Hand-over after the visit to the rental firm

They rent complete packing cells to co-packers for seasonal peaks. Each cell needs a four-axis delta picking robot that hangs over the belt, moves goods in three directions and turns them about the vertical. Every few months a robot goes to another site, with other operators and little care. They want a middle-priced machine. We plan 120 a year.

**Work**
- 5 kg including the gripper, anywhere in a circle of 1,000 mm and over at least 250 mm of height. The load may see 3 g in any direction.
- 400 mm there and back with a 50 mm lift: 0.5 s with 1 kg, 0.65 s with 5 kg.
- Any angle within 180° either way; half a turn in 0.3 s with 0.01 kg m² on the flange.
- Repeatability ±0.2 mm.

**Fit**
- Their grippers fit ISO 9409-1-31.5-4-M5.
- It hangs from a steel frame with M12 screws. The frame is open between its beams, and its maker drills it to our pattern.
- The fixed body stays within a 900 mm circle. The tool face goes no lower than 1,200 mm under the mounting plane.
- Under 75 kg.
- Drives and controller sit in their cabinet, at 220 V. Robot and cabinet travel apart. Wiring to IEC 60204-1.

**Rental life**
- 5 to 40 °C, two shifts, carton dust, wiping with a damp cloth, no hosing.
- Nothing may sag when the power fails.
- After a year in store it must still know its position.
- Cartons get jammed under the tool. A crash may cost small parts, not arms.
- A fitter with hand tools changes worn joints, or a damaged cable, in half an hour on site.

We have our usual machine shop with sheet-metal and welding bays, and suppliers for castings, mouldings, rubber, springs, composites, surface treatment, electronics and drives.

---

**Reach first**

The circle and the swing of the ball joints set the arms. When the platform is 500 mm to one side of an arm's plane, a forearm of length L leans by asin(500/L). With 800 mm that is 38.7°; with 700 mm it is 45.6°. The joint I have in mind swings about 47° before its lip meets the stud's neck, so 700 leaves little more than a degree and I take 800.

The upper arm is 350 mm from shoulder to ball line. The shoulders lie 155 mm from the centre and the wrist balls 70 mm. With the platform 575 mm below the shoulders at the near rim, the ball line stands 37.5° above level. With it 875 mm below at the far rim, the ball line hangs 87° down. A range of 40° up to 90° down therefore gives 300 mm of height over the whole circle.

**Three drives around a small base**

Upright motors on bevel gearboxes would make the body narrower, but they would stand up among the frame's beams and add a bevel stage. I lay reducer and motor in line along each shoulder axis, beside the arm, all three turned the same way like a pinwheel. The farthest corner of a motor cover is then less than 395 mm from the centre.

Now the speed. Covering 400 mm in 0.25 s takes a peak of 2 × 0.4/0.25 = 3.2 m/s, or about 520°/s at a 350 mm arm. A 3,000 rpm servo with 25:1 gives 720°/s; 40:1 would stop at 450. With 5 kg, 0.325 s each way means 4 × 0.4/0.325² = 15 m/s². Load, platform and half the rods are about 7.5 kg, so 114 N, or 40 N m if one shoulder took it all. Arm and rotor inertia come on top.

A 1 kW servo of 3.18 N m gives 3.18 × 25 × 0.94 = 75 N m rated and 224 at peak. With 10:1 it would give 30 N m, less than the 34 I estimate for merely holding the load at the worst place. The motor's 3.8 N m brake holds 95 N m at the arm.

The reducer is a bought planetary of size 90 whose flange output carries the arm on its own two bearings. Six M6 hold the hub by friction: 6 × 16.5 kN × 0.12 × 25 mm = 297 N m, above the 224 peak. That takes class 12.9 screws and hardened washers on the aluminium.

A turned adapter joins reducer and motor. Its flange lies bare on the housing, so housing and base carry the heat away. I estimate 56 W and a rise of 25 K per drive in picking.

**Light arms**

The upper arm is a 60 × 56 carbon tube. Even the full 224 N m gives only 224,000/5,115 = 44 MPa, of the several hundred that such a laminate bears. The glue at its ends has yet to be proved at working heat. The tube is bonded onto spigots of a 7075 hub and a 6061 elbow block.

The forearms are 18 × 15 carbon tubes. Off centre, a pair of rods also bears the platform's tilting moment. At 3 g on the lower rim I estimate 750 N in one rod. An 800 mm strut of this section, at 60 GPa, buckles near 2.5 kN.

**Joints that may come apart**

A plain closed rod end tilts some 15°, and in a crash it passes the blow on to the arm. I use open half sockets on hardened 17 mm balls instead. One extension spring at each end of a rod pair pulls the sockets on with 150 N. When a carton jams, the sockets are meant to let go, at a force still to be worked out; the price is new springs afterwards. The platform can then drop or fly off with its load, so before release the cell must have a guard all round that is shown to stop it at full speed, with door switches that cut the drives.

The studs point outward, and their 7 mm necks see 750 × 9.4/33.7 = 210 MPa against a yield of 600. The 6.2 mm relief at the thread is weaker: 750 × 22/23.4 = 705 MPa if the shoulder lifts. Before release I must work out the preload that keeps it seated, and the studs' fatigue, or make the thread thicker. Pressed acetal liners run dry and are the wear part: a hook through the crown draws one out. The springs hang on wire bails whose pins cross the rods' axes, so the springs keep their length as the parallelogram leans.

**Turning the load**

The rotation motor could stay in the base and drive a telescopic shaft. Between the centre at the top and the rim at the bottom that shaft would stretch from 575 to 1,008 mm, with a universal joint at each end leaning up to 41°. In rental use that is a spline and two joints to wear. A motor on the platform adds about 0.7 kg, or 20 N at 3 g, and needs a moving cable. I accept both.

Half a turn in 0.3 s asks for 4π/0.3² = 140 rad/s², so 1.4 N m for 0.01 kg m², and 1,200°/s. A 100 W servo with 10:1 gives 3 N m and 1,800°/s. The tool's forces go mainly into two 6903 bearings in a nose under the platform, which spares the small reducer.

**Cables**

Motor power and encoder signals enter a box on the base by two plugs, so the robot travels without the cabinet's cables. Leads run through ducts in the base into the housings. The five earth cores each have their own lug and screw.

The rotation cable leaves under the base, is tied to one upper arm and one forearm, and has a sealed plug at each end. A P-clip under the platform takes the loop's pull before the plug does. At both ends of the upper arm it bends to little more than 6 diameters, so it must be a cable made for that.

A 2.4 Ah lithium cell keeps the encoders' positions at 0.2 mA: 12,000 hours.

**Making and building 120 a year**

Castings would need patterns and the same machining afterwards, so the metal pieces, apart from the wire bails, are milled or turned from stock. Where it can be done, seats that must be coaxial are cut in one chucking or set-up. Only the motor covers and the cap over the rotation motor are moulded, in flame-retardant ABS, with draft and nearly even walls.

Each drive is built on the bench: reducer onto adapter, both into the housing, then the motor. Its clamp is tightened through a plugged port. The drives are dowelled under the base, then box and wiring follow. Arms and rods are bonded in jigs. The platform is finished as a unit, the sockets are set on their balls, the springs are hooked in and the cable is tied on last. A flat key in two grooves zeroes each shoulder, and a gauge with two pins zeroes the rotation.

**Check against the brief**

- Circle 1,000 mm, height 250: met, with 300.
- 5 kg at 3 g: to be tested, once the studs' preload and fatigue are worked out. At the lower rim the ball then bears on the cup's equator, 3.2 mm inside its lip, at an estimated 32 MPa on acetal that yields at about 65. This counts the load at the tool face; a long gripper adds to it.
- Cycle: to be tested. I estimate 0.4 s with 1 kg (53 N m rms) and 0.55 s with 5 kg (71 N m rms). The second leaves little under the 75 rated.
- Rotation: met by calculation, 1.4 N m of 3, through ±180°.
- ±0.2 mm: to be tested. One arcminute in a shoulder reducer is 0.10 mm at the elbow.
- Tool flange: met, with four M5 and a 5 mm pin hole on a 31.5 mm circle, a 40 mm register and a 20 mm recess.
- M12 frame: met for the screws, with two slots at each of three pads. The housings stand close to the slots, so six steel plates of 19 × 36 × 6 mm, one for under each head, travel with the robot. The free space between the beams is missed, as told below.
- Fixed body: met, under 790 mm across.
- Lowest tool face: met within the workspace, 74 + 40 + 875 + 71 = 1,060 mm. With all three arms straight down it would reach about 1,330, so the controller must be set to keep the platform no more than 960 mm below the shoulders, which is as deep as the program's show picks. The tool face is then at 74 + 40 + 960 + 71 = 1,145 mm. Below 875 mm the robot isn't rated for 5 kg.
- Mass: met, 67 kg.
- 220 V, cabinet apart: met, with 220 V motors and two plugs at the box.
- IEC 60204-1: to be tested.
- Two shifts: not shown. The life of liners, springs, reducers and rotation cable has to be worked out, then run on a rig.
- Heat, dust and wiping: to be tested. O-rings and a foam gasket close the drives and the box; the ball joints stay open.
- No sagging: the brakes hold 95 N m against an estimated 34; to be tested. The rotation has no brake, but its axis is vertical, so weight doesn't turn it.
- A year in store: met by calculation with a fresh cell, 16 months; a used one must be changed before storage.
- Crash, and half-hour repairs: to be tested.
- Guard round the cell: missed. Its panels have to be worked out to stop the platform with 5 kg at the drives' top speed, and the distance of its doors from the time that the robot takes to stop.
- Middle price: not costed. Parts and moulds must be priced before release, and the firm asked for its limit. The cap's mould serves only 120 pieces a year.

One thing goes back to the frame's maker. At the top of the workspace the elbow blocks rise about 150 mm above the mounting plane, and the cable's bow goes higher. The wiring box in the middle also stands 63 mm above it. The beams must leave that space free. How they then reach the three pads between the arms has to be worked out with their maker. The model doesn't yet show such a frame, nor the six steel plates, nor the guard with its door switches.

design.py (build123d, millimetres) builds the pieces and their assembly, and ends with product, the parts list, where each made piece names the folder of its shop programs. Its other words: bodies: what moves as one, the first standing still; joins: how the copies of a body hold; joints: a tree, each at 0 in the pose drawn; loops: pins that close a linkage; couples: gears, screws, belts and cables; cables: drawn only; order: each copy with the way it comes from, and how far; show: about six seconds of the product at work; stands: false if it is held, hung or bolted down; mounted: what a wall, door or bench holds; yearly: how many are made in a year; spec: the ratings, loads, sizes and flows of such a product; drives: what moves each axis; tools: tool points with their payload. Part 1 of 4:

FILE: design.py
"""Four-axis delta picking robot: 1000 mm working diameter, 5 kg rated load."""
from math import acos, asin, atan2, ceil, copysign, cos, degrees, hypot, radians, sin, sqrt, tan

from build123d import *


# A leg has x outward along its arm, y along its shoulder axis toward the motor, and z up from that axis.
# A drive has x inward, y up, and z along the shoulder axis from the arm's middle plane.

# Skeleton
LEGS = (-90, 30, 150)  # front, right, left
SHOULDER_R = 155
ARM_REACH, ARM_DROP = 346, 53  # the elbow's ball line: along the tube and below it
FOREARM = 800
ROD_SPACING = 110
WRIST_R = 70
POSE = (-7, -22, -746)  # the platform's middle, from the middle of the shoulders
ARM_UP, ARM_DOWN = 40, 90  # the ball line's range about level
BALL_SWING = 40  # sideways
SHOULDER_RATIO, WRIST_RATIO = 25, 10

# Screws: head, key, pitch and clearance hole of ISO 4762
HEAD_D = {3: 5.5, 4: 7, 5: 8.5, 6: 10, 8: 13}
HEAD_KEY = {3: 2.5, 4: 3, 5: 4, 6: 5, 8: 6}
CLEAR = {3: 3.4, 4: 4.5, 5: 5.5, 6: 6.6, 8: 9}
PITCH = {3: 0.5, 4: 0.7, 5: 0.8, 6: 1, 8: 1.25, 10: 1.5, 12: 1.75}
LEAD_IN = 0.5
SPIGOT_PLAY = 0.04  # on the diameter of every locating spigot
KEY_PRESS = 0.02  # keyseats in shafts are P9
GLUE_GAP = 0.2  # on the diameter of every bonded spigot
CORD, CORD_GROOVE, CORD_DEPTH = 2, 2.5, 1.55  # O-rings between flat faces that are screwed metal to metal
CORD_AWAY, CORD_BEND = 2.4, 6  # the groove's middle from the opening that it seals; its least radius
GAUGE_W, INDEX_D, INDEX_DEPTH = 6, 3, 4  # zero is set by a flat key in two grooves at each shoulder, and by a gauge with two pins at the wrist

# Base
BASE_Z, BASE_T = 74, 33
BASE_EDGE = 134  # the straight edge behind each hub
LOBE_Y0, LOBE_Y1, LOBE_END = 46, 147, 255
LOBE_MID = (LOBE_Y0 + LOBE_Y1) / 2
LOBE_CORNER, BASE_CORNER, NOTCH_R = 6, 25, 12
PAD_X, PAD_H, PAD_CHAMFER = 170, 7, 2
EDGE_BREAK = 1
SLOT_R, SLOT_W, SLOT_FROM, SLOT_TO = 241, 14, 4, 9  # degrees from the lobe's middle; the frame's M12 cap screws bear on 19 x 36 x 6 steel plates, which clear the housing
PAD_PIN_D, LIFT_X, LIFT_M, PAD_HOLE_DEPTH = 10, 224, 12, 20
BOLT_DX, BOLT_Y0, BOLT_Y1 = 57.5, 61, 136
HOUSING_BOLTS = [(BOLT_DX, BOLT_Y0), (BOLT_DX, BOLT_Y1), (0, BOLT_Y0), (0, BOLT_Y1), (-BOLT_DX, BOLT_Y1)]  # from the shoulder axis
HOUSING_DOWELS = [(30, BOLT_Y0), (30, BOLT_Y1)]
DOWEL_D, DOWEL_L = 8, 20
SINK_D, SINK_DEPTH = 15, 8.5  # counterbore for M8
WELL_DEPTH = 22  # the box's room goes on into the base
DUCT_W, DUCT_AT = 26, (102, 66.5)  # cable way to each housing, which passes the leads' plugs

# Junction box: x points to its front corner
BOX_TURN = 30
BOX_SIDE, BOX_H, LID_T = 86, 58, 12
BOX_SCREW_R = 150
BOX_CORNER = BOX_SIDE - BOX_SCREW_R / 2
BOX_WALL, BOX_REAR_WALL, ROOM_CORNER = 26, 8, 25
LID_HOLE_M, LID_HOLE_IN, LID_HOLE_ALONG, LID_HOLE_FRONT = 10, 69.5, (41, 87), 120
BOX_DOWEL_D, BOX_DOWEL_L, BOX_DOWEL_AT = 6, 16, (73, -45)  # from the middle to a side, and along it
BOX_BOLT_IN, BOX_BOLT_ALONG, BOX_BOLT_GRIP, BOX_SINK_D = 74, (-70, 64), 28, 11  # the box's own screws, under the lid
BOX_THREAD_L, LID_THREAD_L, FLOOR_THREAD_L = 14, 19, 7
CONNECTOR_Y, CONNECTOR_Z = (-4, 49), 36  # power, signal
CONNECTOR_M, CONNECTOR_PITCH, CONNECTOR_OUT, GRIP_FROM, GRIP_TO = 20, 1.5, 69, 34, 52
POWER_M, POWER_HOLE, POWER_INSERT, POWER_BARREL_L = 24, 24.25, 20, 12  # the power socket, of shell size 16, goes in from inside with its harness
POWER_FLANGE, POWER_FLANGE_T, POWER_PATTERN, POWER_GASKET_T, POWER_GASKET_GAP = 32, 4, 24.6, 1, 0.8
POWER_RING_D, POWER_RING_FROM, POWER_RING_TO, POWER_SHELL_TO = 31, 4, 22, 32  # its plug's coupling ring and shell
HYBRID_AT, CELL_R, CELL_TURN = (-66, -70), 45, 60  # on the well's floor
LEAD_SOCKET_AT, LEAD_SOCKET_SIZE, LEAD_PLUG_SIZE = 58, (17, 14, 22), (17, 14, 20)  # along each channel
LEAD_FOOT_W, LEAD_FOOT_T, LEAD_FOOT_HOLES = 36, 3, 28
SUPPLY_EARTH_AT, WRIST_EARTH_AT, REAR_EARTH_TURN, LEAD_EARTH_AT = (-66, 34), (-66, -25), -90, (1, -9)  # the last from its channel
LUG_T, LUG_L, LUG_Z, LOCK_WASHER, EARTH_THREAD_L = 0.8, 18.5, 2.5, (4.6, 7.6, 0.9), 7.5  # DIN 127 B
BOARD_D, BOARD_T, BOARD_SCREW_R, STANDOFF_H = 72, 1.6, 32, 30  # board and cell stand above the motors' wiring
BOARD_SCREW_ANGLES, HOLDER_SCREW_Y = (40, 160, 300), 15
CELL_D, CELL_L, HOLDER_SIZE, HOLDER_FLOOR = 14.3, 50.3, (17, 58, 14), 4  # AA, IEC 60086

# Drive housing
HOUSING_HALF, HOUSING_DROP = 73, 15  # the round underside is centred below the axis
HOUSING_FRONT, HOUSING_BACK, HOUSING_EDGE = 48, 181, 4
RIM_FROM, RIM_TOP, RIM_CORNER, RIM_EDGE = 153, 93, 8, 3
LEDGE_FROM, LEDGE_INSET, LEDGE_CORNER, LEDGE_EDGE, LEDGE_END = LOBE_Y1 + 0.2, 3, 2.8, 2, 2.5
HOUSING_BORE, BORE_FLOOR, PILOT_LEAD_IN, GAUGE_DEPTH = 121, 66.5, 1.5, 2
RECESS_HALF, RECESS_TOP, RECESS_DROP, RECESS_CORNER, RECESS_FLOOR = 61, 70, 19, 12, 148  # the adapter's flange lies on its floor
TROUGH = [(SHOULDER_R - DUCT_AT[0], DUCT_AT[1]), (30, 94), (28, 126)]
TROUGH_FLOOR = 44
LEAD_WAY, LEAD_WAY_W = [(23, 59), (33, 59)], 22  # from the trough through the adapter's flange
PORT_M, PORT_PITCH, PORT_PLUG_L, PORT_AT, PORT_THREAD_TO = 10, 1, 8, -85, -73  # DIN 906 plug in the key's way to the motor's clamp
COVER_SCREW_X, COVER_SCREW_TOP = 68, 85
COVER_SCREWS = [(side * COVER_SCREW_X, y) for side in (1, -1) for y in (COVER_SCREW_TOP, -HOUSING_DROP)]

# Motor cover
COVER_L, COVER_BAND, COVER_WALL, COVER_DRAFT = 148, 11, 3, 1
COVER_END_HALF, COVER_END_TOP, COVER_END_DROP, COVER_END_CORNER, COVER_END_EDGE = 55, 73, 12, 18, 17
GROOVE_R, COVER_SEAT = 4.5, 4  # with their draft the screw grooves run out further
GASKET_T, GASKET_TOP, COVER_FOOT_H, COVER_FOOT_D = 2, 80, 1.35, 7.5  # the screws draw the feet down, which leaves the foam squeezed by a third

OUTPUT_FACE, OUTPUT_D, OUTPUT_RECESS, OUTPUT_CIRCLE = 40, 63, 31.5, 50
REDUCER_NOSE, REDUCER_PILOT, REDUCER_PILOT_L = 82, 90, 16
REDUCER_SEAT, REDUCER_FLANGE, REDUCER_FLANGE_T, REDUCER_CIRCLE = 72, 118, 7, 109
REDUCER_BODY, REDUCER_COLLAR_L, REDUCER_BACK = 95, 12, 126
RING_GROOVE_FROM, RING_GROOVE_W, RING_GROOVE_DEPTH = 60, 2.65, 1.6  # for the O-ring on its pilot
MAIN_BEARING, MAIN_BEARING_AT = (55, 80, 13), (64, 95)
MAIN_SEAL_D, MAIN_SEAL_W, MAIN_SEAL_GRIP = 75, 8, 0.7
CLAMP_D, CLAMP_FROM, CLAMP_TO, CLAMP_SCREW_X, CLAMP_SEAT = 44, 131, 145, 14, 6
CLAMP_AT = (CLAMP_FROM + CLAMP_TO) / 2

# Motor adapter: a sleeve that carries reducer and motor. Its flange lies bare on the housing, so housing and base are the motor's heat sink
ADAPTER_FROM = REDUCER_SEAT + REDUCER_FLANGE_T
ADAPTER_RING_D, ADAPTER_RING_L, REDUCER_THREAD_L = 120, 17, 11
ADAPTER_D, ADAPTER_BORE, ADAPTER_RECESS, KEY_HOLE = 104, 52, 4, 8
ADAPTER_FLANGE_T, ADAPTER_TOP, ADAPTER_CORNER, ADAPTER_PLAY = 10, 58, 14, 1
ADAPTER_BOLTS, ADAPTER_THREAD_L = [(50, 46), (-50, 46), (-36, -57), (5, -68), (36, -57)], 17
ADAPTER_DOWEL_D, ADAPTER_DOWEL_L, ADAPTER_DOWEL_AT = 6, 16, (18, -66)

# Shoulder servo, 80 mm frame: z from its flange
MOTOR_FACE = RECESS_FLOOR + ADAPTER_FLANGE_T
MOTOR_SQUARE, MOTOR_D, MOTOR_L, MOTOR_FLANGE_T = 80, 104, 152, 8
MOTOR_PILOT, MOTOR_CIRCLE, MOTOR_SHAFT, MOTOR_SHAFT_L = 70, 90, 19, 35
MOTOR_KEY = (6, 25, 3.5)  # DIN 6885: side, length, depth in the shaft
STATOR_D, ROTOR_D, STATOR_FROM, STATOR_TO = 72, 41, 22, 86
MOTOR_BEARINGS = {"front": (20, 47, 14, 2), "rear": (15, 35, 11, 90)}  # 6204 and 6202, with their places
BRAKE_FROM, BRAKE_TO, ENCODER_FROM, ENCODER_TO, ENCODER_D = 103, 126, 129, 147, 48
MOTOR_SOCKETS = {"power": (13, 88), "encoder": (-12, 116)}  # on top of the frame
PLUG_SIZES, SOCKET_H, PLUG_NOSE_L, BOOT_L = {"power": (22, 32, 18), "encoder": (18, 28, 14)}, 4, 3, 6
LATCH_W, LATCH_BARB, LATCH_CATCH = 6, 0.6, 2

# Upper arm
HUB_R, HUB_END, HUB_END_D = 33.5, 80, 65
# Rows of the hub: x, outer side, widest line, inner side, half height, fullness outside and inside
HUB_ROWS = [(0, -10, 18, 42, HUB_R, 4.5, 6), (12, -16.5, 15, 42, HUB_R, 4, 5.5), (25, -22.5, 12, 41.5, HUB_R, 3.5, 4.5), (38, -27.5, 8, 39, 33.4, 3, 3.4),
            (52, -31, 4, 36, 33.2, 2.5, 2.6), (66, -32.5, 1, 33.5, 33, 2.1, 2.1), (HUB_END, -HUB_END_D / 2, 0, HUB_END_D / 2, HUB_END_D / 2, 2, 2)]
HUB_SLOPE = 0.55  # of its outer side, behind the axis
HUB_BORE, HUB_FLOOR, HUB_THROUGH, HUB_SINK_D, HUB_PILOT_L = 36, 26, 22, 11.5, 3
HUB_SEAT, HUB_WASHER = 18, (6.4, 11, 1.6)  # ISO 7092
GAUGE_FROM, GAUGE_FLOOR, VENT_D, VENT_AT = 41, 33.5, 3, 63  # the vent lets the air out while the arm is bonded, and is then stopped with adhesive
HUB_DOWEL_D, HUB_DOWEL_L = 6, 16
ARM_TUBE_D, ARM_TUBE_BORE, ARM_TUBE_END = 60, 56, 300
ARM_SPIGOT_L, ARM_SPIGOT_BORE, ARM_HOLLOW, SPIGOT_LEAD_IN = 35, 49, 55, 1
ELBOW_W, SLAB_T, SLAB_LEAN, ELBOW_BLEND = 66, 16, 14, 5
ELBOW_HOLES = [(6, 23, 12), (4, 12.5, 10)]  # thread, height over the ball line, depth: for the user's hose clips

# Ball joints
BALL_D, STUD_NECK, STUD_HEX, STUD_HEX_L, STUD_M, STUD_THREAD_L = 17, 7, 12, 8, 8, 14
STUD_L = (ROD_SPACING - ELBOW_W) / 2  # shoulder to the ball's middle
STUD_COLLAR, STUD_CONE, STUD_RELIEF_D, STUD_RELIEF_L, STUD_BLEND = 13.5, 4, 6.2, 2.5, 1.6
BALL_PLAY = 0.08  # with the liner pressed in
SOCKET_HEAD, SOCKET_SHANK, SOCKET_CONE, SOCKET_L, CROWN_HOLE = 28, 20, 31, 70, 5
SOCKET_LIP, SOCKET_FLAT = 3.5, 19  # the flat lies this far past the ball's middle, and runs this far along the shank
LINER_D, LINER_DEPTH, LINER_CORNER, LINER_HOLE, LINER_PRESS, LINER_LEAD_IN = 21, 10, 5, 6.5, 0.08, 0.3
CUP_D = BALL_D + BALL_PLAY + LINER_PRESS  # as cut: pressing the liner in closes its cup by the whole interference
PULLER_D, PULLER_DEPTH = 10.5, 1.5  # a hook goes through a worn liner's crown, catches behind it here and draws it out
BARB_H, BARB_AT, BARB_L, BARB_GROOVE_D = 0.25, -2.7, 1.6, LINER_D + 0.7  # a ring on the liner, below the band that bears the load, keeps it in when the acetal has crept
ROD_D, ROD_BORE = 18, 15
ROD_SPIGOT_L, SOCKET_HOLLOW_D, SOCKET_HOLLOW_L = 30, 11, 69  # the hollow reaches the pin's hole, which lets the air out while the rod is bonded
PIN_AT, PIN_D, PIN_L, PIN_PRESS = 34, 4, 44, 0.025
BUSH_D, BUSH_L, BUSH_FROM, BUSH_WAIST, BUSH_GROOVE_W, BUSH_PLAY = 9, 8, 10.2, 6.4, 2.15, 0.1
CLIP_GROOVE, CLIP_D, CLIP_T, CLIP_SLOT = 3.2, 7, 0.6, 0.8  # DIN 6799
CLIP_AT = BUSH_FROM + BUSH_L + BUSH_PLAY
BAIL_WIRE, BAIL_WRAP, BAIL_TAIL, BAIL_BOW_R, BAIL_BOW, BAIL_APEX_R = 2, 184, 3, 20, 36, 3  # each eye snaps 0.2 over its bush's waist
BAIL_EYE_R = (BUSH_WAIST + BAIL_WIRE) / 2
SPRING_WIRE, SPRING_D, SPRING_COILS, SPRING_L = 2.5, 14, 9, 50  # its length is inside the loops, as fitted
# Off centre a pair of rods also bears the platform's moment. With 5 kg one rod takes up to 560 N in the rated cycle, in which the spring keeps the ball seated,
# and 750 N for an instant at 3 g on the workspace's lower rim. The ball then bears on the cup's equator, 3.2 mm inside its lip.
SPRING_FREE, SPRING_FORCE, ROD_FORCE = 46, 150, 750

# Platform: x points to the front ball line, z is 0 at the balls
PLATFORM_T, PLATFORM_BAR, PLATFORM_NOTCH_R, PLATFORM_EDGE = 16, 8, 55, 5
POCKET_RIM, POCKET_DEPTH, POCKET_CORNER = 6, 10, 3.2
CAP_D, CAP_TOP, CAP_EDGE, CAP_WALL, CAP_SINK, CAP_PLAY = 85, 113, 18, 3, 1.5, 0.5
CAP_DRAFT, CAP_CORE_DRAFT = 0.6, 1
CAP_SCREW_R, CAP_EAR_D, CAP_EAR_T = 47, 9, 5
TONGUE_AT, TONGUE_R, TONGUE_BLEND = 51, 18, 9  # the rotation cable's socket hangs under a tongue at the rear
BAY_R, BAY_TOP, BAY_EDGE, BAY_BLEND = 13, 34, 10, 6  # the cap's bay covers the socket's leads
FINE_CORD, FINE_GROOVE, FINE_DEPTH = 1.5, 2.1, 1.15  # the platform's three O-rings and their grooves
CAP_RING_IN, NOSE_RING, SOCKET_RING = 1.75, (56, FINE_CORD), (19, FINE_CORD)  # the cap's lies this far inside its outline
WRIST_WELL_D, WRIST_PILOT, WRIST_PILOT_L, WRIST_PILOT_PLAY, WRIST_CIRCLE = 60, 35, 4, 0.02, 50  # the nose itself centres the reducer
NOSE_D, NOSE_END, NOSE_EDGE = 48, -57, 2
NOSE_SPIGOT, NOSE_TOP, NOSE_STEP, NOSE_SHOULDER = 40, -0.5, -23, 26
NOSE_FLANGE, NOSE_FLANGE_T, NOSE_CIRCLE, NOSE_THREAD_L = 74, 4, 67, 7
NOSE_BEARING, NOSE_BEARING_RING, NOSE_BEARING_EDGE, NOSE_BEARINGS_AT = (17, 30, 7), 21.2, 0.3, (-33, -49)  # 6903
NOSE_PLAY, JOURNAL_PRESS = 0.01, 0.01  # H7 seats and a k5 journal; the upper bearing locates, and the lower one slides under a wave washer
SPACER_BORE, SPACER_D, WAVE_WASHER, WAVE_H = 17.1, 21, (24.7, 29.6, 0.4), 1.5  # the washer's free height is 2.6
NOSE_SEAL = (20, 35, 7)
CIRCLIP_GROOVE, CIRCLIP_T, CIRCLIP_SLOT = 16.2, 1, 1.1  # DIN 471
SNAP_GROOVE, SNAP_W, SNAP_T, SNAP_SLOT = 30.8, 2.3, 1.5, 1.6  # a bore ring without lugs, SB 30
SPINDLE_TOP, SPINDLE_BORE_TO, SLIT_W, SLIT_TO = -9, -28, 3.05, -23.5
COLLAR_BORE, COLLAR_D, COLLAR_W, COLLAR_AT, COLLAR_PLAY = 14, 30, 11, -22, 0.02  # it draws the slit spindle onto the reducer's shaft and holds 15 N m
COLLAR_SCREW_X, COLLAR_SEAT, COLLAR_SLIT, NOSE_PORT_M, NOSE_PLUG_L, NOSE_PLUG_AT = 11, 3.5, 1.5, 6, 5, 20.5  # a port at the rear lets the key in; its plug is set with thread-locker
NOSE_INDEX_Z, FLANGE_INDEX_Z = -46, -62  # at the rear
FLANGE_D, FLANGE_PLAY, FLANGE_FACE = 40, 0.02, -71  # the outer register of ISO 9409-1-31.5-4-M5, 40 h8
TOOL_CIRCLE, TOOL_M, TOOL_THREAD_L, TOOL_RECESS, TOOL_RECESS_DEPTH, TOOL_PIN, TOOL_PIN_DEPTH = 31.5, 5, 8, 20, 6, 5, 8  # ISO 9409-1-31.5-4-M5

# Rotation drive: reducer of size 42 and servo of 40 mm frame
WRIST_SQUARE, WRIST_FLANGE, WRIST_FLANGE_T, WRIST_PLATE_FROM, WRIST_MOTOR_FACE = 40, 42, 5, 31, 43
WRIST_SHAFT, WRIST_SHAFT_L, WRIST_KEY, WRIST_KEY_AT = 10, 26, (3, 14, 1.8), -15
WRIST_MOTOR_L, WRIST_MOTOR_PILOT, WRIST_MOTOR_CIRCLE, WRIST_MOTOR_SHAFT, WRIST_MOTOR_SHAFT_L = 66, 30, 46, 8, 25
WRIST_STATOR_D, WRIST_ROTOR_D, WRIST_STATOR_FROM, WRIST_STATOR_TO, WRIST_ENCODER_FROM = 32, 16, 9, 42, 50
WRIST_SOCKET_AT, WRIST_SOCKET_Y, WRIST_SOCKET_SIZE, WRIST_PLUG_SIZE = 48, 7.5, (9, 11, 8), (9, 10, 12)
WRIST_ENCODER_SOCKET, WRIST_ENCODER_PLUG = (7, 11, 8), (7, 10, 12)  # narrower than the power's, so that neither plug goes into the other's socket
WRIST_CLAMP = (7.5, 3, 32)  # its screw's seat

# Cables
SUPPLY_D, POWER_D, SIGNAL_D, HYBRID_D = 13.5, 9.5, 5, 10  # over screen and sheath
BUNDLE_D, TAIL_D, PAIRS_D, EARTH_D, CORE_D = 5.5, 4.5, 3, 2.5, 2  # loose cores: five, three, three thin pairs, one of 1 mm2 and one of 0.75 mm2
HYBRID_M, HYBRID_THREAD_L, HYBRID_HEX, HYBRID_HEX_L = 16, 7, 19, 3.5  # the rotation cable's sockets
HYBRID_HOLE, HYBRID_FLANGE, HYBRID_PATTERN, HYBRID_SCREW_L, FLANGE_CORNER = 16.25, 26, 19.8, 8, 3  # the platform's has a square flange, whose screws key it
HYBRID_BARREL_L, HYBRID_INSERT, HYBRID_PLUG_L, HYBRID_ELBOW, HYBRID_OUTLET = 11, 12, 52, 20, 42  # and its plugs
TIE_W, TIE_T = 3.6, 1.2
ARM_TIES, ROD_TIES = (200, 235), (140, 300, 460)
ARM_TIE_TURN = -115  # from under the tube: the cable lies on the side away from the housing
P_CLIP_D, P_CLIP_W, P_CLIP_T, P_CLIP_BEND, P_CLIP_HOLE, P_CLIP_HX, P_CLIP_END = 9, 12, 0.8, 1.5, 5.3, 13, 19  # it grips the cable under the platform, ahead of its plug
P_CLIP_LINER, P_CLIP_LIP, P_CLIP_WIDE, P_CLIP_RUN, P_CLIP_ARC = 1.5, 0.8, 14.4, 5, 283  # its rubber
P_CLIP_AT, P_CLIP_SPACER, P_CLIP_WASHER, P_CLIP_THREAD_L = 57, (5.3, 10, 13), (5.3, 10, 1), 11  # it stands on a spacer, under an ISO 7089 washer
BEND = 3.3  # the fixed leads' least radius, in diameters
LEAD_APART = 5  # power and encoder leads lie this far to each side of a duct's middle
BOARD_PLUG_R, HEADER_AT, CELL_PLUG_AT, WRIST_PLUG_ANGLE = 33, (0, 9), (2, 28), 200  # on the board

SHOULDER_HEIGHT = -POSE[2] - FLANGE_FACE  # over the tool face
UP = (Align.CENTER, Align.CENTER, Align.MIN)
DOWN = (Align.CENTER, Align.CENTER, Align.MAX)


def polar(r, angle):
    return r * cos(radians(angle)), r * sin(radians(angle))


def turned(point, angle):
    x, y = point
    return polar(hypot(x, y), degrees(atan2(y, x)) + angle)


def bolt_circle(diameter, count, start=0):
    return [polar(diameter / 2, start + 360 * k / count) for k in range(count)]


def on_side(normal, along):
    """Two places on the box's slanted sides; along counts toward the rear."""
    x, y = turned((normal, along), 60)
    return [(x, y), (x, -y)]


def half_section(*points):
    """A closed outline of (radius, z) corners, for revolving about Z."""
    with BuildSketch(Plane.XZ) as section:
        Polygon(*points, align=None)
    return section.sketch


def square_pattern(side, x=0):
    return [(x + a * side / 2, b * side / 2) for a, b in ((1, 1), (-1, 1), (-1, -1), (1, -1))]


def ring(bore, outside, start, end):
    with BuildPart() as part:
        revolve(half_section((bore / 2, start), (outside / 2, start), (outside / 2, end), (bore / 2, end)), Axis.Z)
    return part.part


def drilled(diameter, depth, lead_in=0):
    """The room of a blind hole that goes down from z = 0 and ends in the drill's point."""
    r = diameter / 2
    mouth = [(r + lead_in, 0), (r, -lead_in)] if lead_in else [(r, 0)]
    with BuildPart() as hole:
        revolve(half_section((0, 0), *mouth, (r, -depth), (0, -depth - r * tan(radians(20)))), Axis.Z)
    return hole.part


def tapped(size, depth):
    """The room of a blind thread, with its tap drill three pitches deeper."""
    with BuildPart() as hole:
        add(drilled(size - PITCH[size], depth + 3 * PITCH[size]))
        Cylinder(size / 2, depth, align=DOWN)
    return hole.part


def way(points, width):
    """A slot with round ends through a row of points."""
    with BuildSketch() as slot:
        for a, b in zip(points, points[1:]):
            SlotCenterPoint(((a[0] + b[0]) / 2, (a[1] + b[1]) / 2), b, width)
    return slot.sketch


def seal_line(opening):
    """What an O-ring's middle runs round, outside an opening."""
    with BuildSketch() as line:
        add(opening)
        offset(amount=CORD_AWAY + CORD_BEND)
        offset(amount=-CORD_BEND)
    return line.sketch


def seal_groove(opening):
    """The room of that O-ring's groove, under z = 0."""
    with BuildPart() as groove:
        for grow, mode in ((CORD_GROOVE / 2, Mode.ADD), (-CORD_GROOVE / 2, Mode.SUBTRACT)):
            with BuildSketch():
                add(seal_line(opening))
                offset(amount=grow)
            extrude(amount=-CORD_DEPTH, mode=mode)
    return groove.part


LID_SCREWS = bolt_circle(2 * BOX_SCREW_R, 3) + on_side(BOX_SCREW_R / 2, 0)
BOX_SCREWS = [at for along in BOX_BOLT_ALONG for at in on_side(BOX_BOLT_IN, along)]
BOX_DOWELS = on_side(*BOX_DOWEL_AT)
LID_HOLES = [(LID_HOLE_FRONT, 0)] + [at for along in LID_HOLE_ALONG for at in on_side(LID_HOLE_IN, along)]
BOARD_SCREWS = [polar(BOARD_SCREW_R, angle) for angle in BOARD_SCREW_ANGLES]
HOLDER_SCREWS = [turned((CELL_R, side * HOLDER_SCREW_Y), CELL_TURN) for side in (1, -1)]
CHANNELS = [degrees(atan2(DUCT_AT[1], DUCT_AT[0])) - BOX_TURN + angle for angle in (0, 120, 240)]  # their directions in the box
FOOT_SCREWS = [turned((LEAD_SOCKET_AT - LEAD_SOCKET_SIZE[2] / 2, LEAD_APART + side * LEAD_FOOT_HOLES / 2), angle) for angle in CHANNELS for side in (1, -1)]
EARTH_SCREWS = [SUPPLY_EARTH_AT, WRIST_EARTH_AT] + [turned(LEAD_EARTH_AT, angle) for angle in CHANNELS]
HUB_BOLTS = bolt_circle(OUTPUT_CIRCLE, 6, 30)
REDUCER_BOLTS = bolt_circle(REDUCER_CIRCLE, 8, 22.5)
MOTOR_BOLTS = bolt_circle(MOTOR_CIRCLE, 4, 45)
WRIST_BOLTS = bolt_circle(WRIST_CIRCLE, 4)
WRIST_MOTOR_BOLTS = bolt_circle(WRIST_MOTOR_CIRCLE, 4, 45)
NOSE_BOLTS = bolt_circle(NOSE_CIRCLE, 4, 45)
CAP_SCREWS = bolt_circle(2 * CAP_SCREW_R, 3)
TOOL_BOLTS = bolt_circle(TOOL_CIRCLE, 4, 45)
POWER_SCREWS = square_pattern(POWER_PATTERN)
TONGUE = (-TONGUE_AT, 0)
TONGUE_SCREWS = square_pattern(HYBRID_PATTERN, -TONGUE_AT)
P_CLIP_SCREW = (P_CLIP_HX - TONGUE_AT, -P_CLIP_AT)
POWER_Y, SIGNAL_Y = CONNECTOR_Y


# ---------------------------------------------------------------- base and junction box

def box_outline():
    with BuildSketch() as outline:
        RegularPolygon(2 * BOX_SIDE, 3)
        fillet(outline.vertices(), BOX_CORNER)
    return outline.sketch


def box_room():
    shift = (BOX_WALL - BOX_REAR_WALL) / 3  # the rear wall is thin, for the connectors
    with BuildSketch() as room:
        with Locations((-2 * shift, 0)):
            RegularPolygon(2 * (BOX_SIDE - BOX_WALL + shift), 3)
        fillet(room.vertices(), ROOM_CORNER)
    return room.sketch


def base_outline():
    lobe_x = sqrt(LOBE_END**2 - (LOBE_Y1 - LOBE_MID) ** 2)
    heel_x = (LOBE_Y1 * sin(radians(120)) - BASE_EDGE) / cos(radians(60))
    corners = {(BASE_EDGE, LOBE_Y0): NOTCH_R, (lobe_x, LOBE_Y0): LOBE_CORNER, (lobe_x, LOBE_Y1): LOBE_CORNER, (heel_x, LOBE_Y1): BASE_CORNER}
    with BuildSketch() as outline:
        with BuildLine():
            for angle in (0, 120, 240):
                notch, first, second, heel = (turned(corner, angle) for corner in corners)
                Line(notch, first)
                ThreePointArc(first, turned((LOBE_END, LOBE_MID), angle), second)
                Polyline(second, heel, turned((BASE_EDGE, LOBE_Y0), angle + 120))
        make_face()
        for corner, radius in corners.items():
            fillet([outline.vertices().sort_by_distance((*turned(corner, angle), 0))[0] for angle in (0, 120, 240)], radius)
    return outline.sketch


def base_well():
    with BuildSketch() as well:
        add(box_room(), rotation=BOX_TURN)
        with PolarLocations(0, 3):
            add(way([(0, 0), DUCT_AT], DUCT_W))
    return well.sketch


def frame_slots():
    with BuildSketch() as slots:
        for side in (1, -1):
            with BuildLine(mode=Mode.PRIVATE) as middle:
                CenterArc((0, LOBE_MID), SLOT_R, side * SLOT_FROM, side * (SLOT_TO - SLOT_FROM))
            SlotArc(middle.edge(), SLOT_W)
    return slots.sketch


def make_base():
    with BuildPart() as base:
        extrude(base_outline(), BASE_T + PAD_H)
        chamfer(base.faces().sort_by(Axis.Z)[-1].edges(), EDGE_BREAK)
        with BuildSketch():  # this leaves the three pads
            RegularPolygon(2 * PAD_X, 3, rotation=60)
        extrude(amount=BASE_T + PAD_H, mode=Mode.SUBTRACT)
        with PolarLocations(PAD_X, 3):
            with Locations((0, LOBE_MID, BASE_T + PAD_H)):
                Box(sqrt(2) * PAD_CHAMFER, LOBE_Y1, sqrt(2) * PAD_CHAMFER, rotation=(0, 45, 0), mode=Mode.SUBTRACT)
        with BuildPart() as plate:
            extrude(base_outline(), BASE_T)
            chamfer(plate.faces().sort_by(Axis.Z)[-1].edges(), EDGE_BREAK)
        with BuildSketch():
            with PolarLocations(0, 3):
                add(frame_slots())
        extrude(amount=BASE_T + PAD_H, mode=Mode.SUBTRACT)
        with PolarLocations(0, 3):
            with Locations(DUCT_AT):
                Cylinder(DUCT_W / 2, BASE_T, align=UP, mode=Mode.SUBTRACT)
        with BuildSketch(Plane.XY.offset(BASE_T)):
            add(base_well())
        extrude(amount=-WELL_DEPTH, mode=Mode.SUBTRACT)
        with Locations((0, 0, BASE_T)):
            add(seal_groove(base_well()), mode=Mode.SUBTRACT)
        with PolarLocations(0, 3):
            with Locations(*[(SHOULDER_R + x, y, BASE_T + (PAD_H if SHOULDER_R + x > PAD_X else 0)) for x, y in HOUSING_BOLTS]):
                CounterBoreHole(CLEAR[8] / 2, SINK_D / 2, SINK_DEPTH, BASE_T + PAD_H)
            with Locations((SLOT_R, LOBE_MID, BASE_T + PAD_H)):
                add(drilled(PAD_PIN_D, PAD_HOLE_DEPTH, LEAD_IN), mode=Mode.SUBTRACT)
            with Locations((LIFT_X, LOBE_MID, BASE_T + PAD_H)):
                add(tapped(LIFT_M, PAD_HOLE_DEPTH), mode=Mode.SUBTRACT)
            with Locations(*[(SHOULDER_R + x, y) for x, y in HOUSING_DOWELS]):
                add(drilled(DOWEL_D, DOWEL_L / 2 + 4, LEAD_IN), rotation=(180, 0, 0), mode=Mode.SUBTRACT)
        with Locations(Pos(0, 0, BASE_T) * Rot(0, 0, BOX_TURN)):
            with Locations(*BOX_SCREWS):
                add(tapped(6, BOX_THREAD_L), mode=Mode.SUBTRACT)
            with Locations(*BOX_DOWELS):
                add(drilled(BOX_DOWEL_D, BOX_DOWEL_L / 2 + 2, LEAD_IN), mode=Mode.SUBTRACT)
            with Locations((0, 0, -WELL_DEPTH)):
                with Locations(*BOARD_SCREWS, *HOLDER_SCREWS, *FOOT_SCREWS):
                    add(tapped(3, FLOOR_THREAD_L), mode=Mode.SUBTRACT)
                with Locations(*EARTH_SCREWS):
                    add(tapped(4, EARTH_THREAD_L), mode=Mode.SUBTRACT)
                with Locations(HYBRID_AT):
                    Cylinder(HYBRID_M / 2, BASE_T, align=DOWN, mode=Mode.SUBTRACT)
    return base.part


def make_junction_box():
    with BuildPart() as box:
        extrude(box_outline(), BOX_H)
        extrude(box_room(), BOX_H, mode=Mode.SUBTRACT)
        with Locations((0, 0, BOX_H)):
            add(seal_groove(box_room()), mode=Mode.SUBTRACT)
            with Locations(*LID_SCREWS):
                add(tapped(8, LID_THREAD_L), mode=Mode.SUBTRACT)
            with Locations(*BOX_SCREWS):
                CounterBoreHole(CLEAR[6] / 2, BOX_SINK_D / 2, BOX_H - BOX_BOLT_GRIP, BOX_H)
        with Locations(*BOX_DOWELS):
            add(drilled(BOX_DOWEL_D, BOX_DOWEL_L / 2 + 4, LEAD_IN), rotation=(180, 0, 0), mode=Mode.SUBTRACT)
        with BuildSketch(Plane.YZ.offset(-BOX_SIDE)):
            with Locations((SIGNAL_Y, CONNECTOR_Z)):
                Circle(CONNECTOR_M / 2)
            with Locations((POWER_Y, CONNECTOR_Z)):
                Circle(POWER_HOLE / 2)
                with Locations(*POWER_SCREWS):
                    Circle(CLEAR[3] / 2)
        extrude(amount=BOX_REAR_WALL, mode=Mode.SUBTRACT)
    return box.part


def make_box_lid():
    with BuildPart() as lid:
        extrude(box_outline(), LID_T)
        chamfer(lid.faces().sort_by(Axis.Z)[-1].edges(), EDGE_BREAK)
        with Locations((0, 0, LID_T)):
            with Locations(*LID_SCREWS):
                CounterBoreHole(CLEAR[8] / 2, SINK_D / 2, SINK_DEPTH, LID_T)
            with Locations(*LID_HOLES):  # for the user's valve and camera brackets
                Hole(LID_HOLE_M / 2, LID_T)
    return lid.part


def make_encoder_board():
    with BuildPart() as board:
        with BuildSketch():
            Circle(BOARD_D / 2)
            with Locations(*BOARD_SCREWS):
                Circle(1.6, mode=Mode.SUBTRACT)
        extrude(amount=BOARD_T)
    return board.part


# ---------------------------------------------------------------- drive unit

def u_outline(half, top, drop, corner):
    """The section of housing and cover: flat on top, round below."""
    with BuildSketch() as outline:
        with BuildLine():
            if corner:
                FilletPolyline((half, -drop), (half, top), (-half, top), (-half, -drop), radius=corner)
            else:
                Polyline((half, -drop), (half, top), (-half, top), (-half, -drop))
            ThreePointArc((-half, -drop), (0, -drop - half), (half, -drop))
        make_face()
    return outline.sketch


def adapter_recess():
    return u_outline(RECESS_HALF, RECESS_TOP, RECESS_DROP, RECESS_CORNER)


def ledge_notches():
    side, end = 20, HOUSING_HALF - LEDGE_INSET
    with BuildSketch() as notches:
        with Locations((end - LEDGE_END, LEDGE_FROM + LEDGE_END)):  # the ledge's ends are round
            Rectangle(LEDGE_END, LEDGE_END, align=(Align.MIN, Align.MAX))
            Circle(LEDGE_END, mode=Mode.SUBTRACT)
        with Locations((end + side / 2, RIM_FROM - side / 2)):
            RectangleRounded(side, side, LEDGE_CORNER)  # round inside corners
        mirror(about=Plane.YZ)
    return notches.sketch


HOUSING_TOP = Pos(0, BASE_Z) * Rot(-90, 0, 0)
PORT_PLACE = Pos(-CLAMP_SCREW_X, PORT_AT, CLAMP_AT) * Rot(90, 0, 0)


def trough():
    """The cable trough, drawn on a plane whose z points up out of the housing."""
    return way([(x, -z) for x, z in TROUGH], DUCT_W)


def make_drive_housing():
    with BuildPart() as housing:
        with BuildSketch(Plane.XY.offset(HOUSING_FRONT)):
            add(u_outline(HOUSING_HALF, BASE_Z, HOUSING_DROP, 0))
        extrude(amount=LEDGE_FROM - HOUSING_FRONT)
        fillet(housing.faces().sort_by(Axis.Z)[0].edges().sort_by(Axis.Y)[:-1], HOUSING_EDGE)
        with BuildSketch(Plane.XY.offset(LEDGE_FROM)):
            add(u_outline(HOUSING_HALF, RIM_TOP, HOUSING_DROP, RIM_CORNER))
        extrude(amount=HOUSING_BACK - LEDGE_FROM)
        with Locations((0, RIM_TOP - LEDGE_INSET, RIM_FROM)):  # the ledge beside the base is set in from the rim
            Box(4 * HOUSING_HALF, RIM_TOP, RIM_FROM, align=(Align.CENTER, Align.MIN, Align.MAX), mode=Mode.SUBTRACT)
        with BuildSketch(Plane.XZ.offset(-BASE_Z)):
            add(ledge_notches())
        extrude(amount=-RIM_TOP, mode=Mode.SUBTRACT)
        with BuildSketch(Plane.YZ):  # the front edges of rim and ledge are round
            for y, z, r in ((RIM_TOP, RIM_FROM, RIM_EDGE), (RIM_TOP - LEDGE_INSET, LEDGE_FROM, LEDGE_EDGE)):
                with Locations((y - r, z + r)):
                    Rectangle(r, r, align=(Align.MIN, Align.MAX))
                    Circle(r, mode=Mode.SUBTRACT)
        extrude(amount=HOUSING_HALF, both=True, mode=Mode.SUBTRACT)
        pilot, bore, c = REDUCER_PILOT / 2, HOUSING_BORE / 2, PILOT_LEAD_IN
        revolve(half_section((0, HOUSING_FRONT), (pilot + c, HOUSING_FRONT), (pilot, HOUSING_FRONT + c), (pilot, BORE_FLOOR - c), (pilot + c, BORE_FLOOR), (bore, BORE_FLOOR),
                             (bore, HOUSING_BACK), (0, HOUSING_BACK)), Axis.Z, mode=Mode.SUBTRACT)
        with BuildSketch(Plane.XY.offset(RECESS_FLOOR)):
            add(adapter_recess())
        extrude(amount=HOUSING_BACK - RECESS_FLOOR, mode=Mode.SUBTRACT)
        with BuildSketch(Plane.XY.offset(RECESS_FLOOR)):
            add(way(LEAD_WAY, LEAD_WAY_W))
        extrude(amount=TROUGH[-1][1] - RECESS_FLOOR, mode=Mode.SUBTRACT)
        with Locations((0, 0, HOUSING_FRONT)):  # the gauge's groove, which faces the hub's when the arm is level
            Box(HOUSING_HALF, GAUGE_W, GAUGE_DEPTH, align=(Align.MAX, Align.CENTER, Align.MIN), mode=Mode.SUBTRACT)
        with BuildSketch(Plane(HOUSING_TOP)):
            add(trough())
        extrude(amount=TROUGH_FLOOR - BASE_Z, mode=Mode.SUBTRACT)
        with Locations(HOUSING_TOP):
            add(seal_groove(trough()), mode=Mode.SUBTRACT)
        with Locations(PORT_PLACE * Pos(0, 0, PORT_AT - PORT_THREAD_TO)):
            Cylinder(PORT_M / 2, HOUSING_HALF, align=UP, mode=Mode.SUBTRACT)
            Cylinder((PORT_M - PORT_PITCH) / 2, HOUSING_HALF, mode=Mode.SUBTRACT)
        with Locations((0, 0, RECESS_FLOOR)):
            with Locations(*ADAPTER_BOLTS):
                add(tapped(8, ADAPTER_THREAD_L), mode=Mode.SUBTRACT)
            with Locations(ADAPTER_DOWEL_AT):
                add(drilled(ADAPTER_DOWEL_D, ADAPTER_DOWEL_L / 2 + 2, LEAD_IN), mode=Mode.SUBTRACT)
        with Locations(*[(x, y, HOUSING_BACK) for x, y in COVER_SCREWS]):
            add(tapped(4, 10), mode=Mode.SUBTRACT)
        with Locations(*[Pos(-x, BASE_Z, z) * Rot(-90, 0, 0) for x, z in HOUSING_BOLTS]):
            add(tapped(8, 18), mode=Mode.SUBTRACT)
        with Locations(*[Pos(-x, BASE_Z, z) * Rot(-90, 0, 0) for x, z in HOUSING_DOWELS]):
            add(drilled(DOWEL_D, DOWEL_L / 2 + 2, LEAD_IN), mode=Mode.SUBTRACT)
    return housing.part


def cover_body(inset):
    """The cover's outside or, set in by its wall, the room in it."""
    band = inset + COVER_BAND * tan(radians(COVER_DRAFT))
    end = inset * 0.87  # the room ends a wall short, where the taper is still wider
    with BuildPart() as body:
        for z, less in ((0, inset), (COVER_BAND, band)):
            with BuildSketch(Plane.XY.offset(z)):
                add(u_outline(HOUSING_HALF - less, RIM_TOP - less, HOUSING_DROP, RIM_CORNER - less))
        with BuildSketch(Plane.XY.offset(COVER_L - inset)):
            add(u_outline(COVER_END_HALF - end, COVER_END_TOP - end, COVER_END_DROP, COVER_END_CORNER - end))
        loft(ruled=True)
        fillet(body.faces().sort_by(Axis.Z)[-1].edges(), COVER_END_EDGE - inset)
    return body.part


def screw_grooves(radius, start):
    """Four drafted grooves that open outward: a quarter at each top corner, a slot in each side."""
    reach = 30
    with BuildPart() as grooves:
        for x, y in COVER_SCREWS:
            high = reach if y > 0 else 0
            for z in (start, COVER_L):
                r = radius + (z - COVER_SEAT) * tan(radians(COVER_DRAFT))
                with BuildSketch(Plane.XY.offset(z)):
                    with Locations((x + copysign(reach / 2, x), y + high / 2)):
                        if high:
                            RectangleRounded(reach + 2 * r, high + 2 * r, r)
                        else:
                            SlotCenterToCenter(reach, 2 * r)
            loft(ruled=True)
    return grooves.part


def cover_room():
    with BuildPart() as room:
        add(cover_body(COVER_WALL))
        add(screw_grooves(GROOVE_R + COVER_WALL, 0), mode=Mode.SUBTRACT)
    return room.part


def make_motor_cover():
    with BuildPart() as cover:
        add(cover_body(0))
        add(screw_grooves(GROOVE_R, COVER_SEAT), mode=Mode.SUBTRACT)
        add(cover_room(), mode=Mode.SUBTRACT)
        with Locations(*COVER_SCREWS):
            Cylinder(COVER_FOOT_D / 2, COVER_FOOT_H, align=DOWN)
            Cylinder(CLEAR[4] / 2, 2 * COVER_SEAT, mode=Mode.SUBTRACT)
    return cover.part


def make_cover_gasket():
    with BuildPart() as gasket:
        with BuildSketch():
            add(u_outline(HOUSING_HALF, RIM_TOP, HOUSING_DROP, RIM_CORNER))
            add(u_outline(RECESS_HALF, GASKET_TOP, RECESS_DROP, RECESS_CORNER), mode=Mode.SUBTRACT)
            for x, y in COVER_SCREWS:  # notches for the cover's feet
                add(way([(x, y), (2 * x, y)], COVER_FOOT_D + 0.5), mode=Mode.SUBTRACT)
        extrude(amount=GASKET_T)
    return gasket.part


def cut_square(side, diameter):
    with BuildSketch() as outline:
        Rectangle(side, side)
        Circle(diameter / 2, mode=Mode.INTERSECT)
    return outline.sketch


def adapter_flange():
    with BuildSketch() as outline:
        add(u_outline(RECESS_HALF - ADAPTER_PLAY, ADAPTER_TOP, RECESS_DROP, ADAPTER_CORNER))
        add(way(LEAD_WAY, LEAD_WAY_W), mode=Mode.SUBTRACT)
    return outline.sketch


def adapter_inside():
    """(radius, z) from the front: the reducer's seat, the clamp hub's room, the motor's pilot."""
    seat, bore, pilot, floor, c = REDUCER_BODY / 2, ADAPTER_BORE / 2, MOTOR_PILOT / 2, MOTOR_FACE - ADAPTER_RECESS, LEAD_IN
    return [(seat + c, ADAPTER_FROM), (seat, ADAPTER_FROM + c), (seat, REDUCER_BACK + 1), (bore, REDUCER_BACK + 1), (bore, floor), (pilot, floor), (pilot, MOTOR_FACE - c),
            (pilot + c, MOTOR_FACE)]


def make_motor_adapter():
    rim, neck, neck_from, c = ADAPTER_RING_D / 2, ADAPTER_D / 2, ADAPTER_FROM + ADAPTER_RING_L, LEAD_IN
    with BuildPart() as adapter:
        revolve(half_section((0, ADAPTER_FROM), (rim - c, ADAPTER_FROM), (rim, ADAPTER_FROM + c), (rim, neck_from), (neck, neck_from), (neck, RECESS_FLOOR), (0, RECESS_FLOOR)), Axis.Z)
        with BuildSketch(Plane.XY.offset(RECESS_FLOOR)):
            add(adapter_flange())
            with Locations(*ADAPTER_BOLTS):
                Circle(CLEAR[8] / 2, mode=Mode.SUBTRACT)
            with Locations(ADAPTER_DOWEL_AT):
                Circle(ADAPTER_DOWEL_D / 2, mode=Mode.SUBTRACT)
        extrude(amount=ADAPTER_FLANGE_T)
        revolve(half_section((0, ADAPTER_FROM), *adapter_inside(), (0, MOTOR_FACE)), Axis.Z, mode=Mode.SUBTRACT)
        with Locations(*[(x, y, ADAPTER_FROM) for x, y in REDUCER_BOLTS]):
            add(tapped(5, REDUCER_THREAD_L), rotation=(180, 0, 0), mode=Mode.SUBTRACT)
        with Locations(*[(x, y, MOTOR_FACE) for x, y in MOTOR_BOLTS]):
            add(tapped(5, 14), mode=Mode.SUBTRACT)
        with Locations((-CLAMP_SCREW_X, 0, CLAMP_AT)):  # the key reaches the clamp hub here
            Cylinder(KEY_HOLE / 2, ADAPTER_D, rotation=(90, 0, 0), align=UP, mode=Mode.SUBTRACT)
    return adapter.part

# The bought shoulder reducer, in its main parts; its teeth aren't drawn
def make_reducer_case():
    race, seal_to = MAIN_BEARING[1] / 2, HOUSING_FRONT + MAIN_SEAL_W + 1
    gear_from, gear_to, wall = MAIN_BEARING_AT[0] + MAIN_BEARING[2], MAIN_BEARING_AT[1], REDUCER_BACK - 15
    step, collar_to = REDUCER_SEAT - REDUCER_PILOT_L, ADAPTER_FROM + REDUCER_COLLAR_L
    pilot, collar = (REDUCER_PILOT - SPIGOT_PLAY) / 2, (REDUCER_BODY - SPIGOT_PLAY) / 2
    with BuildPart() as case:
        revolve(half_section((MAIN_SEAL_D / 2, HOUSING_FRONT), (REDUCER_NOSE / 2, HOUSING_FRONT), (REDUCER_NOSE / 2, step), (pilot - 1, step), (pilot, step + 1),
                             (pilot, REDUCER_SEAT), (REDUCER_FLANGE / 2, REDUCER_SEAT), (REDUCER_FLANGE / 2, ADAPTER_FROM), (collar, ADAPTER_FROM), (collar, collar_to),
                             (collar - 1, collar_to + 1), (collar - 1, REDUCER_BACK), (15.1, REDUCER_BACK), (15.1, wall),
                             (race, wall), (race, gear_to), (race - 4, gear_to), (race - 4, gear_from), (race, gear_from), (race, MAIN_BEARING_AT[0]),
                             (race - 5, MAIN_BEARING_AT[0]), (race - 5, seal_to), (MAIN_SEAL_D / 2, seal_to)), Axis.Z)
        add(ring(REDUCER_PILOT - 2 * RING_GROOVE_DEPTH, REDUCER_FLANGE, RING_GROOVE_FROM, RING_GROOVE_FROM + RING_GROOVE_W), mode=Mode.SUBTRACT)
        with Locations(*[(x, y, REDUCER_SEAT) for x, y in REDUCER_BOLTS]):
            Cylinder(CLEAR[5] / 2, REDUCER_FLANGE_T, align=UP, mode=Mode.SUBTRACT)
    return case.part


def make_reducer_output():
    journal, gear_from, end = MAIN_BEARING[0] / 2 - 0.02, MAIN_BEARING_AT[0] + MAIN_BEARING[2] + 2, MAIN_BEARING_AT[1] + MAIN_BEARING[2]
    with BuildPart() as carrier:
        revolve(half_section((0, OUTPUT_FACE + 5), (OUTPUT_RECESS / 2, OUTPUT_FACE + 5), (OUTPUT_RECESS / 2, OUTPUT_FACE), (OUTPUT_D / 2, OUTPUT_FACE),
                             (OUTPUT_D / 2, MAIN_BEARING_AT[0]), (journal, MAIN_BEARING_AT[0]), (journal, end), (8.5, end), (8.5, gear_from - 1), (0, gear_from - 1)), Axis.Z)
        with Locations((0, 0, gear_from)):  # the planets of the last stage
            with PolarLocations(22, 3):
                Cylinder(13.5, MAIN_BEARING_AT[1] - gear_from - 2, align=UP)
        with Locations((0, 0, OUTPUT_FACE)):
            with Locations(*HUB_BOLTS):
                Cylinder(3, 13, align=UP, mode=Mode.SUBTRACT)
            with Locations((OUTPUT_CIRCLE / 2, 0)):
                Cylinder(HUB_DOWEL_D / 2, HUB_DOWEL_L / 2, align=UP, mode=Mode.SUBTRACT)
    return carrier.part


def make_reducer_bearing():
    return ring(*MAIN_BEARING[:2], 0, MAIN_BEARING[2])


def lip_seal(shaft, outside, width, grip=0):
    """A rotary shaft seal, with its air side on z = 0; grip: how far the shaft spreads its lip."""
    r, h = shaft / 2, (outside - shaft) / 2
    corners = [(0.93, 0), (1, 0.1), (1, 0.9), (0.93, 1), (0.76, 1), (0.72, 0.28), (0.34, 0.28), (0.34, 0.88), (0.23, 0.95), (-grip / h, 0.72), (0.2, 0.28), (0.2, 0)]
    with BuildPart() as seal:
        revolve(half_section(*[(r + a * h, b * width) for a, b in corners]), Axis.Z)
    return seal.part


def make_reducer_seal():
    return lip_seal(OUTPUT_D, MAIN_SEAL_D, MAIN_SEAL_W, MAIN_SEAL_GRIP)


def make_reducer_input():
    sun_from, neck_from = MAIN_BEARING_AT[0] + MAIN_BEARING[2] + 2, MAIN_BEARING_AT[1] + MAIN_BEARING[2] + 1
    end, floor, shaft = MOTOR_FACE - 6, MOTOR_FACE - MOTOR_SHAFT_L - 1, MOTOR_SHAFT / 2
    with BuildPart() as hub:
        revolve(half_section((0, sun_from), (8, sun_from), (8, neck_from), (15, neck_from), (15, CLAMP_FROM), (CLAMP_D / 2, CLAMP_FROM), (CLAMP_D / 2, CLAMP_TO),
                             (15, CLAMP_TO), (15, end), (shaft + LEAD_IN, end), (shaft, end - LEAD_IN), (shaft, floor), (0, floor)), Axis.Z)
        with Locations((0, 0, end)):
            Box(CLAMP_D, 1.5, end - CLAMP_FROM + 2, align=(Align.MIN, Align.CENTER, Align.MAX), mode=Mode.SUBTRACT)  # the slit
            Box(shaft + 2.8, MOTOR_KEY[0], end - floor, align=(Align.MAX, Align.CENTER, Align.MAX), mode=Mode.SUBTRACT)  # the keyway
        with Locations(Pos(CLAMP_SCREW_X, CLAMP_SEAT, CLAMP_AT) * Rot(-90, 0, 0)):
            Cylinder(4.4, CLAMP_D, align=UP, mode=Mode.SUBTRACT)
            Cylinder(CLEAR[5] / 2, CLAMP_SEAT, align=DOWN, mode=Mode.SUBTRACT)
            Cylinder(2.5, CLAMP_D, align=DOWN, mode=Mode.SUBTRACT)
    return hub.part


# Keyed and latched connectors: plug and socket meet on z = 0
def plug_nose(size):
    with BuildPart() as nose:
        with BuildSketch() as outline:
            Rectangle(0.7 * size[0], 0.7 * min(size[:2]))
            chamfer(outline.vertices().group_by(Axis.Y)[0], size[0] / 6)  # it goes in one way only
        extrude(amount=-PLUG_NOSE_L)
    return nose.part


def socket_block(size):
    with BuildPart() as socket:
        Box(*size, align=DOWN)
        Box(size[0] + 2 * LATCH_BARB, LATCH_W, LATCH_CATCH, align=DOWN)  # the catches
        add(plug_nose(size), mode=Mode.SUBTRACT)
    return socket.part


def latched_plug(size, lead, angled=False):
    """Its lead leaves along +z or, if it is angled, along +y."""
    with BuildPart() as plug:
        Box(*size, align=UP)
        fillet(plug.edges().filter_by(Axis.Y).group_by(Axis.Z)[-1], size[2] / 10)
        add(plug_nose(size))
        side, catch = size[0] / 2, size[0] / 2 + LATCH_BARB + 0.1
        with BuildSketch(Plane.XZ):  # a latch on each side
            Polygon((side, 9), (catch, 9), (catch, -LATCH_CATCH), (side + 0.1, -LATCH_CATCH), (catch, -LATCH_CATCH - 1.5), (catch + 0.8, -LATCH_CATCH - 1.5),
                    (catch + 0.8, 10.5), (side, 10.5), align=None)
            mirror(about=Plane.YZ)
        extrude(amount=LATCH_W / 2, both=True)
        with Locations(Pos(0, size[1] / 2, size[2] / 2) * Rot(-90, 0, 0) if angled else Pos(0, 0, size[2])):
            Cylinder(0.6 * lead + 0.5, BOOT_L, align=UP)
    return plug.part


MOTOR_SOCKET_PLACES = {kind: Pos(x, MOTOR_SQUARE / 2 + SOCKET_H, z) * Rot(-90, 0, 0) for kind, (x, z) in MOTOR_SOCKETS.items()}


# The bought shoulder servo, in its main parts
def servo_section(side, diameter, bolts, relief):
    """A servo's square frame, with its corners relieved for the flange screws."""
    with BuildSketch() as outline:
        add(cut_square(side, diameter))
        for x, y in bolts:
            with Locations((x + copysign(relief, x), y + copysign(relief, y))):
                RectangleRounded(4 * relief, 4 * relief, relief, mode=Mode.SUBTRACT)
    return outline.sketch


def make_servo_frame():
    (_, front_d, front_w, front_at), (_, rear_d, rear_w, rear_at) = MOTOR_BEARINGS.values()
    room = STATOR_D / 2
    with BuildPart() as frame:
        extrude(cut_square(MOTOR_SQUARE, MOTOR_D), MOTOR_FLANGE_T)
        extrude(servo_section(MOTOR_SQUARE, MOTOR_D, MOTOR_BOLTS, 6), MOTOR_L)
        Cylinder((MOTOR_PILOT - SPIGOT_PLAY) / 2, 3, align=DOWN)
        revolve(half_section((0, -3), (10.1, -3), (10.1, front_at), (front_d / 2, front_at), (front_d / 2, front_at + front_w + 2), (room, front_at + front_w + 2),
                             (room, rear_at - 1), (rear_d / 2, rear_at - 1), (rear_d / 2, rear_at + rear_w), (9, rear_at + rear_w), (9, BRAKE_FROM), (room, BRAKE_FROM),
                             (room, MOTOR_L - 3), (0, MOTOR_L - 3)), Axis.Z, mode=Mode.SUBTRACT)
        with Locations(*MOTOR_BOLTS):
            Cylinder(CLEAR[5] / 2, MOTOR_FLANGE_T, align=UP, mode=Mode.SUBTRACT)
        for kind, size in PLUG_SIZES.items():
            with Locations(MOTOR_SOCKET_PLACES[kind]):
                add(socket_block((*size[:2], SOCKET_H)))
    return frame.part


def make_servo_stator():
    return ring(ROTOR_D + 1, STATOR_D, STATOR_FROM, STATOR_TO)


def make_servo_rotor():
    (front_d, _, front_w, front_at), (rear_d, _, rear_w, rear_at) = MOTOR_BEARINGS.values()
    shaft, front, rear = MOTOR_SHAFT / 2, front_d / 2 - 0.02, rear_d / 2 - 0.02
    with BuildPart() as rotor:
        revolve(half_section((0, -MOTOR_SHAFT_L), (shaft - LEAD_IN, -MOTOR_SHAFT_L), (shaft, LEAD_IN - MOTOR_SHAFT_L), (shaft, -4), (front, -4), (front, front_at + front_w),
                             (13, front_at + front_w), (13, STATOR_FROM + 4), (ROTOR_D / 2, STATOR_FROM + 4), (ROTOR_D / 2, STATOR_TO - 4), (10, STATOR_TO - 4), (10, rear_at),
                             (rear, rear_at), (rear, BRAKE_FROM + 3), (26, BRAKE_FROM + 3), (26, BRAKE_FROM + 6), (rear, BRAKE_FROM + 6),  # the brake's disc
                             (rear, ENCODER_FROM + 4), (16, ENCODER_FROM + 4), (16, ENCODER_FROM + 5), (0, ENCODER_FROM + 5)), Axis.Z)  # the encoder's disc
        with Locations(MOTOR_KEY_PLACE):
            add(parallel_key(MOTOR_KEY[0] - KEY_PRESS, MOTOR_KEY[1]), mode=Mode.SUBTRACT)
    return rotor.part


def make_servo_front_bearing():
    bore, outside, width, at = MOTOR_BEARINGS["front"]
    return ring(bore, outside, at, at + width)


def make_servo_rear_bearing():
    bore, outside, width, at = MOTOR_BEARINGS["rear"]
    return ring(bore, outside, at, at + width)


def make_servo_brake():
    with BuildPart() as brake:
        add(ring(18, STATOR_D, BRAKE_FROM, BRAKE_TO))
        add(ring(18, 54, BRAKE_FROM + 2.8, BRAKE_FROM + 6.2), mode=Mode.SUBTRACT)  # the disc runs here, released
    return brake.part


def make_servo_encoder():
    with BuildPart() as encoder:
        add(ring(ENCODER_D - 8, ENCODER_D, BRAKE_TO, ENCODER_TO - 8))
        with Locations((0, 0, ENCODER_TO - 8)):
            Cylinder(ENCODER_D / 2, BOARD_T, align=UP)  # its board
            Box(12, 12, 8, align=UP)
    return encoder.part


def make_power_plug():
    return latched_plug(PLUG_SIZES["power"], POWER_D, angled=True)


def make_encoder_plug():
    return latched_plug(PLUG_SIZES["encoder"], SIGNAL_D, angled=True)


# ---------------------------------------------------------------- upper arm

def hub_rows():
    """The hub's rows, with those that round it off about the shoulder axis."""
    _, outer, widest, inner, half, *fullness = HUB_ROWS[0]
    back = [polar(half, angle) for angle in (172, 162, 150, 136, 121, 106)]
    return [(x, outer - HUB_SLOPE * x, widest - HUB_SLOPE * x / 2, inner, z, *fullness) for x, z in back] + HUB_ROWS


def hub_section(x, outer, widest, inner, half, full_outside, full_inside):
    points = []
    for k in range(48):
        c, s = polar(1, 7.5 * k)
        depth, power = (inner - widest, full_inside) if c > 0 else (widest - outer, full_outside)
        r = (abs(c) ** power + abs(s) ** power) ** (-1 / power)
        points.append(Vector(x, widest + depth * r * c, half * r * s))
    return Wire([Edge.make_spline(points, periodic=True, parameters=list(range(49)))])


def hub_skin():
    return Solid.make_loft([hub_section(*row) for row in hub_rows()])
